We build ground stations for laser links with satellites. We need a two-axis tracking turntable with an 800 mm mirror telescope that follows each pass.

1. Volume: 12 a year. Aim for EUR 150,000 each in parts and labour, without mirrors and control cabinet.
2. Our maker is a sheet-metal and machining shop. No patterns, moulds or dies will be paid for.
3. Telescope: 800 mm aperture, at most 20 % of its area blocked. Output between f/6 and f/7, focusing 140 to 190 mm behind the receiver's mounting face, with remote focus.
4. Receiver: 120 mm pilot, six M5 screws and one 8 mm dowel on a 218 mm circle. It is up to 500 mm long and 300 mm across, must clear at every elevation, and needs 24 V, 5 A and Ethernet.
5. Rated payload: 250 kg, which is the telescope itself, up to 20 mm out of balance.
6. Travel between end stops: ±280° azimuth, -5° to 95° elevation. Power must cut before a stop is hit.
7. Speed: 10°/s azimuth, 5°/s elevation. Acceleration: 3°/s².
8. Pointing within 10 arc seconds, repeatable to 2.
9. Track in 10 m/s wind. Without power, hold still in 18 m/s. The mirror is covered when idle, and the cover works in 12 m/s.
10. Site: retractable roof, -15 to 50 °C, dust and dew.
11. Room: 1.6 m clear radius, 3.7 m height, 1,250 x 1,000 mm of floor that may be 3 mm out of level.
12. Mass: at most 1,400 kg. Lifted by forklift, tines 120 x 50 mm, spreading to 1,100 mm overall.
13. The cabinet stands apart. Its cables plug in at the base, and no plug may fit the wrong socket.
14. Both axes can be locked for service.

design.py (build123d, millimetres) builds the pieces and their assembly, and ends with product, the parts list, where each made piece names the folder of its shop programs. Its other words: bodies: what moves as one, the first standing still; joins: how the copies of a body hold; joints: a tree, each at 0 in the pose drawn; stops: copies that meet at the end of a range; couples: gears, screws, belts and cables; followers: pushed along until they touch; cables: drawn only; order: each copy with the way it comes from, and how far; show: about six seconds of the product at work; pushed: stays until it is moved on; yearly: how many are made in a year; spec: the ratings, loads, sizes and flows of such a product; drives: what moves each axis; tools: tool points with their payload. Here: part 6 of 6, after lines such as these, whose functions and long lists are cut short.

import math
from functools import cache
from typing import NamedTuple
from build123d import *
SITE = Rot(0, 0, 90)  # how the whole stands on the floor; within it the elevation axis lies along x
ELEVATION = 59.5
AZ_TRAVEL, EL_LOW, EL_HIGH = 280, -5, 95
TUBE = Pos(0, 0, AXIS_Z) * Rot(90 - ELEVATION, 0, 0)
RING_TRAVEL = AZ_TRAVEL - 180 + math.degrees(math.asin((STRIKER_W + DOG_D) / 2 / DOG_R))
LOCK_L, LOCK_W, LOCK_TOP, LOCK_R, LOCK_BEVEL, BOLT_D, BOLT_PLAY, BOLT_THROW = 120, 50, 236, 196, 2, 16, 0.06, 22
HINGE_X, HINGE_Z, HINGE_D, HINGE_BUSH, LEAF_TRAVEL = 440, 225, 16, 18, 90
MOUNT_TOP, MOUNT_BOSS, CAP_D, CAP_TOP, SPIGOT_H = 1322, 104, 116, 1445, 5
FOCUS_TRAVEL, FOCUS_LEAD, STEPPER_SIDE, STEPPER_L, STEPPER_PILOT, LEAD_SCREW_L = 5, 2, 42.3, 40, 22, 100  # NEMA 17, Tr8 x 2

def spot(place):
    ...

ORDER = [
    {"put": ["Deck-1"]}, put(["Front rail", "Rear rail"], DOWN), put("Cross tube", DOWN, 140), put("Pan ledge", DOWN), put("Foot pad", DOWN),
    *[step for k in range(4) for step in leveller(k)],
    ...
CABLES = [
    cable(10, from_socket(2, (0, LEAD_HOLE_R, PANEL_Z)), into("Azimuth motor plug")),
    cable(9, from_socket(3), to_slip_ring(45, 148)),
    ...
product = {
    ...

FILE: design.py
    "stops": [
        {"joint": "stop ring", "at": round(RING_TRAVEL, 1), "between": ["Stop ring-1", "Buffer-1"]},
        {"joint": "stop ring", "at": -round(RING_TRAVEL, 1), "between": ["Stop ring-1", "Buffer-2"]},
        {"joint": "elevation", "at": EL_LOW - ELEVATION, "between": ["Elevation striker-1", "Buffer-4"]},
        {"joint": "elevation", "at": EL_HIGH - ELEVATION, "between": ["Elevation striker-1", "Buffer-3"]},
        {"joint": "cover a", "at": LEAF_TRAVEL, "between": ["Leaf arm-1", "Leaf buffer-1"]},
        {"joint": "cover b", "at": LEAF_TRAVEL, "between": ["Leaf arm-3", "Leaf buffer-3"]},
        {"joint": "cover a", "at": 0, "between": ["Cover leaf-1", "Cover rest-1"]},
        {"joint": "cover b", "at": 0, "between": ["Cover leaf-2", "Cover rest-1"]},
        {"joint": "focus", "at": -FOCUS_TRAVEL, "between": ["Focus slide-1", "Baffle holder-1"]},
        {"joint": "focus", "at": FOCUS_TRAVEL, "between": ["Focus slide-1", "Focus mount-1"]},
        *[{"joint": "elevation lock", "at": end, "between": ["Lock handle-1", "Lock housing-1"]} for end in (0, BOLT_THROW)],
    ],
    "drives": [
        {"joint": "azimuth", "by": ["Azimuth stator-1", "Azimuth rotor-1"], "rated": 200, "peak": 450, "speed": 10, "brake": True},
        {"joint": "elevation", "by": ["Elevation stator-1", "Elevation rotor-1"], "rated": 130, "peak": 300, "speed": 5, "brake": True},
        {"joint": "cover a", "by": ["Gear motor-1", "Gear motor shaft-1"], "rated": 16, "peak": 24, "speed": 24},
        {"joint": "cover b", "by": ["Gear motor-2", "Gear motor shaft-2"], "rated": 16, "peak": 24, "speed": 24},
        {"joint": "focus", "by": ["Focus stepper-1", "Lead screw-1"], "rated": 140, "peak": 200, "speed": 2},
    ],
    "tools": [
        {"on": "Top plate-1", "at": spot(SITE * TUBE * Pos(0, 0, 20)), "payload_kg": 250},
        {"on": "Focus cap-1", "at": spot(SITE * TUBE * Pos(0, 0, CAP_TOP)), "payload_kg": 0},  # the tip of the line of sight
    ],
    "cables": CABLES,
    "order": ORDER,
    "show": [
        {"move": {"cover a": LEAF_TRAVEL, "cover b": LEAF_TRAVEL}, "seconds": 1.2},
        {"move": {"azimuth": -110, "elevation": -45}, "seconds": 1.3},
        {"move": {"azimuth": 30, "elevation": 25, "focus": 4}, "seconds": 1.6, "steady": True},
        {"move": {"azimuth": 190, "elevation": -45, "focus": -4}, "seconds": 1.6, "steady": True},
        {"move": {"azimuth": 0, "elevation": 0, "focus": 0}, "seconds": 1.5},
    ],
    "spec": {"grams": 1_050_000},
}
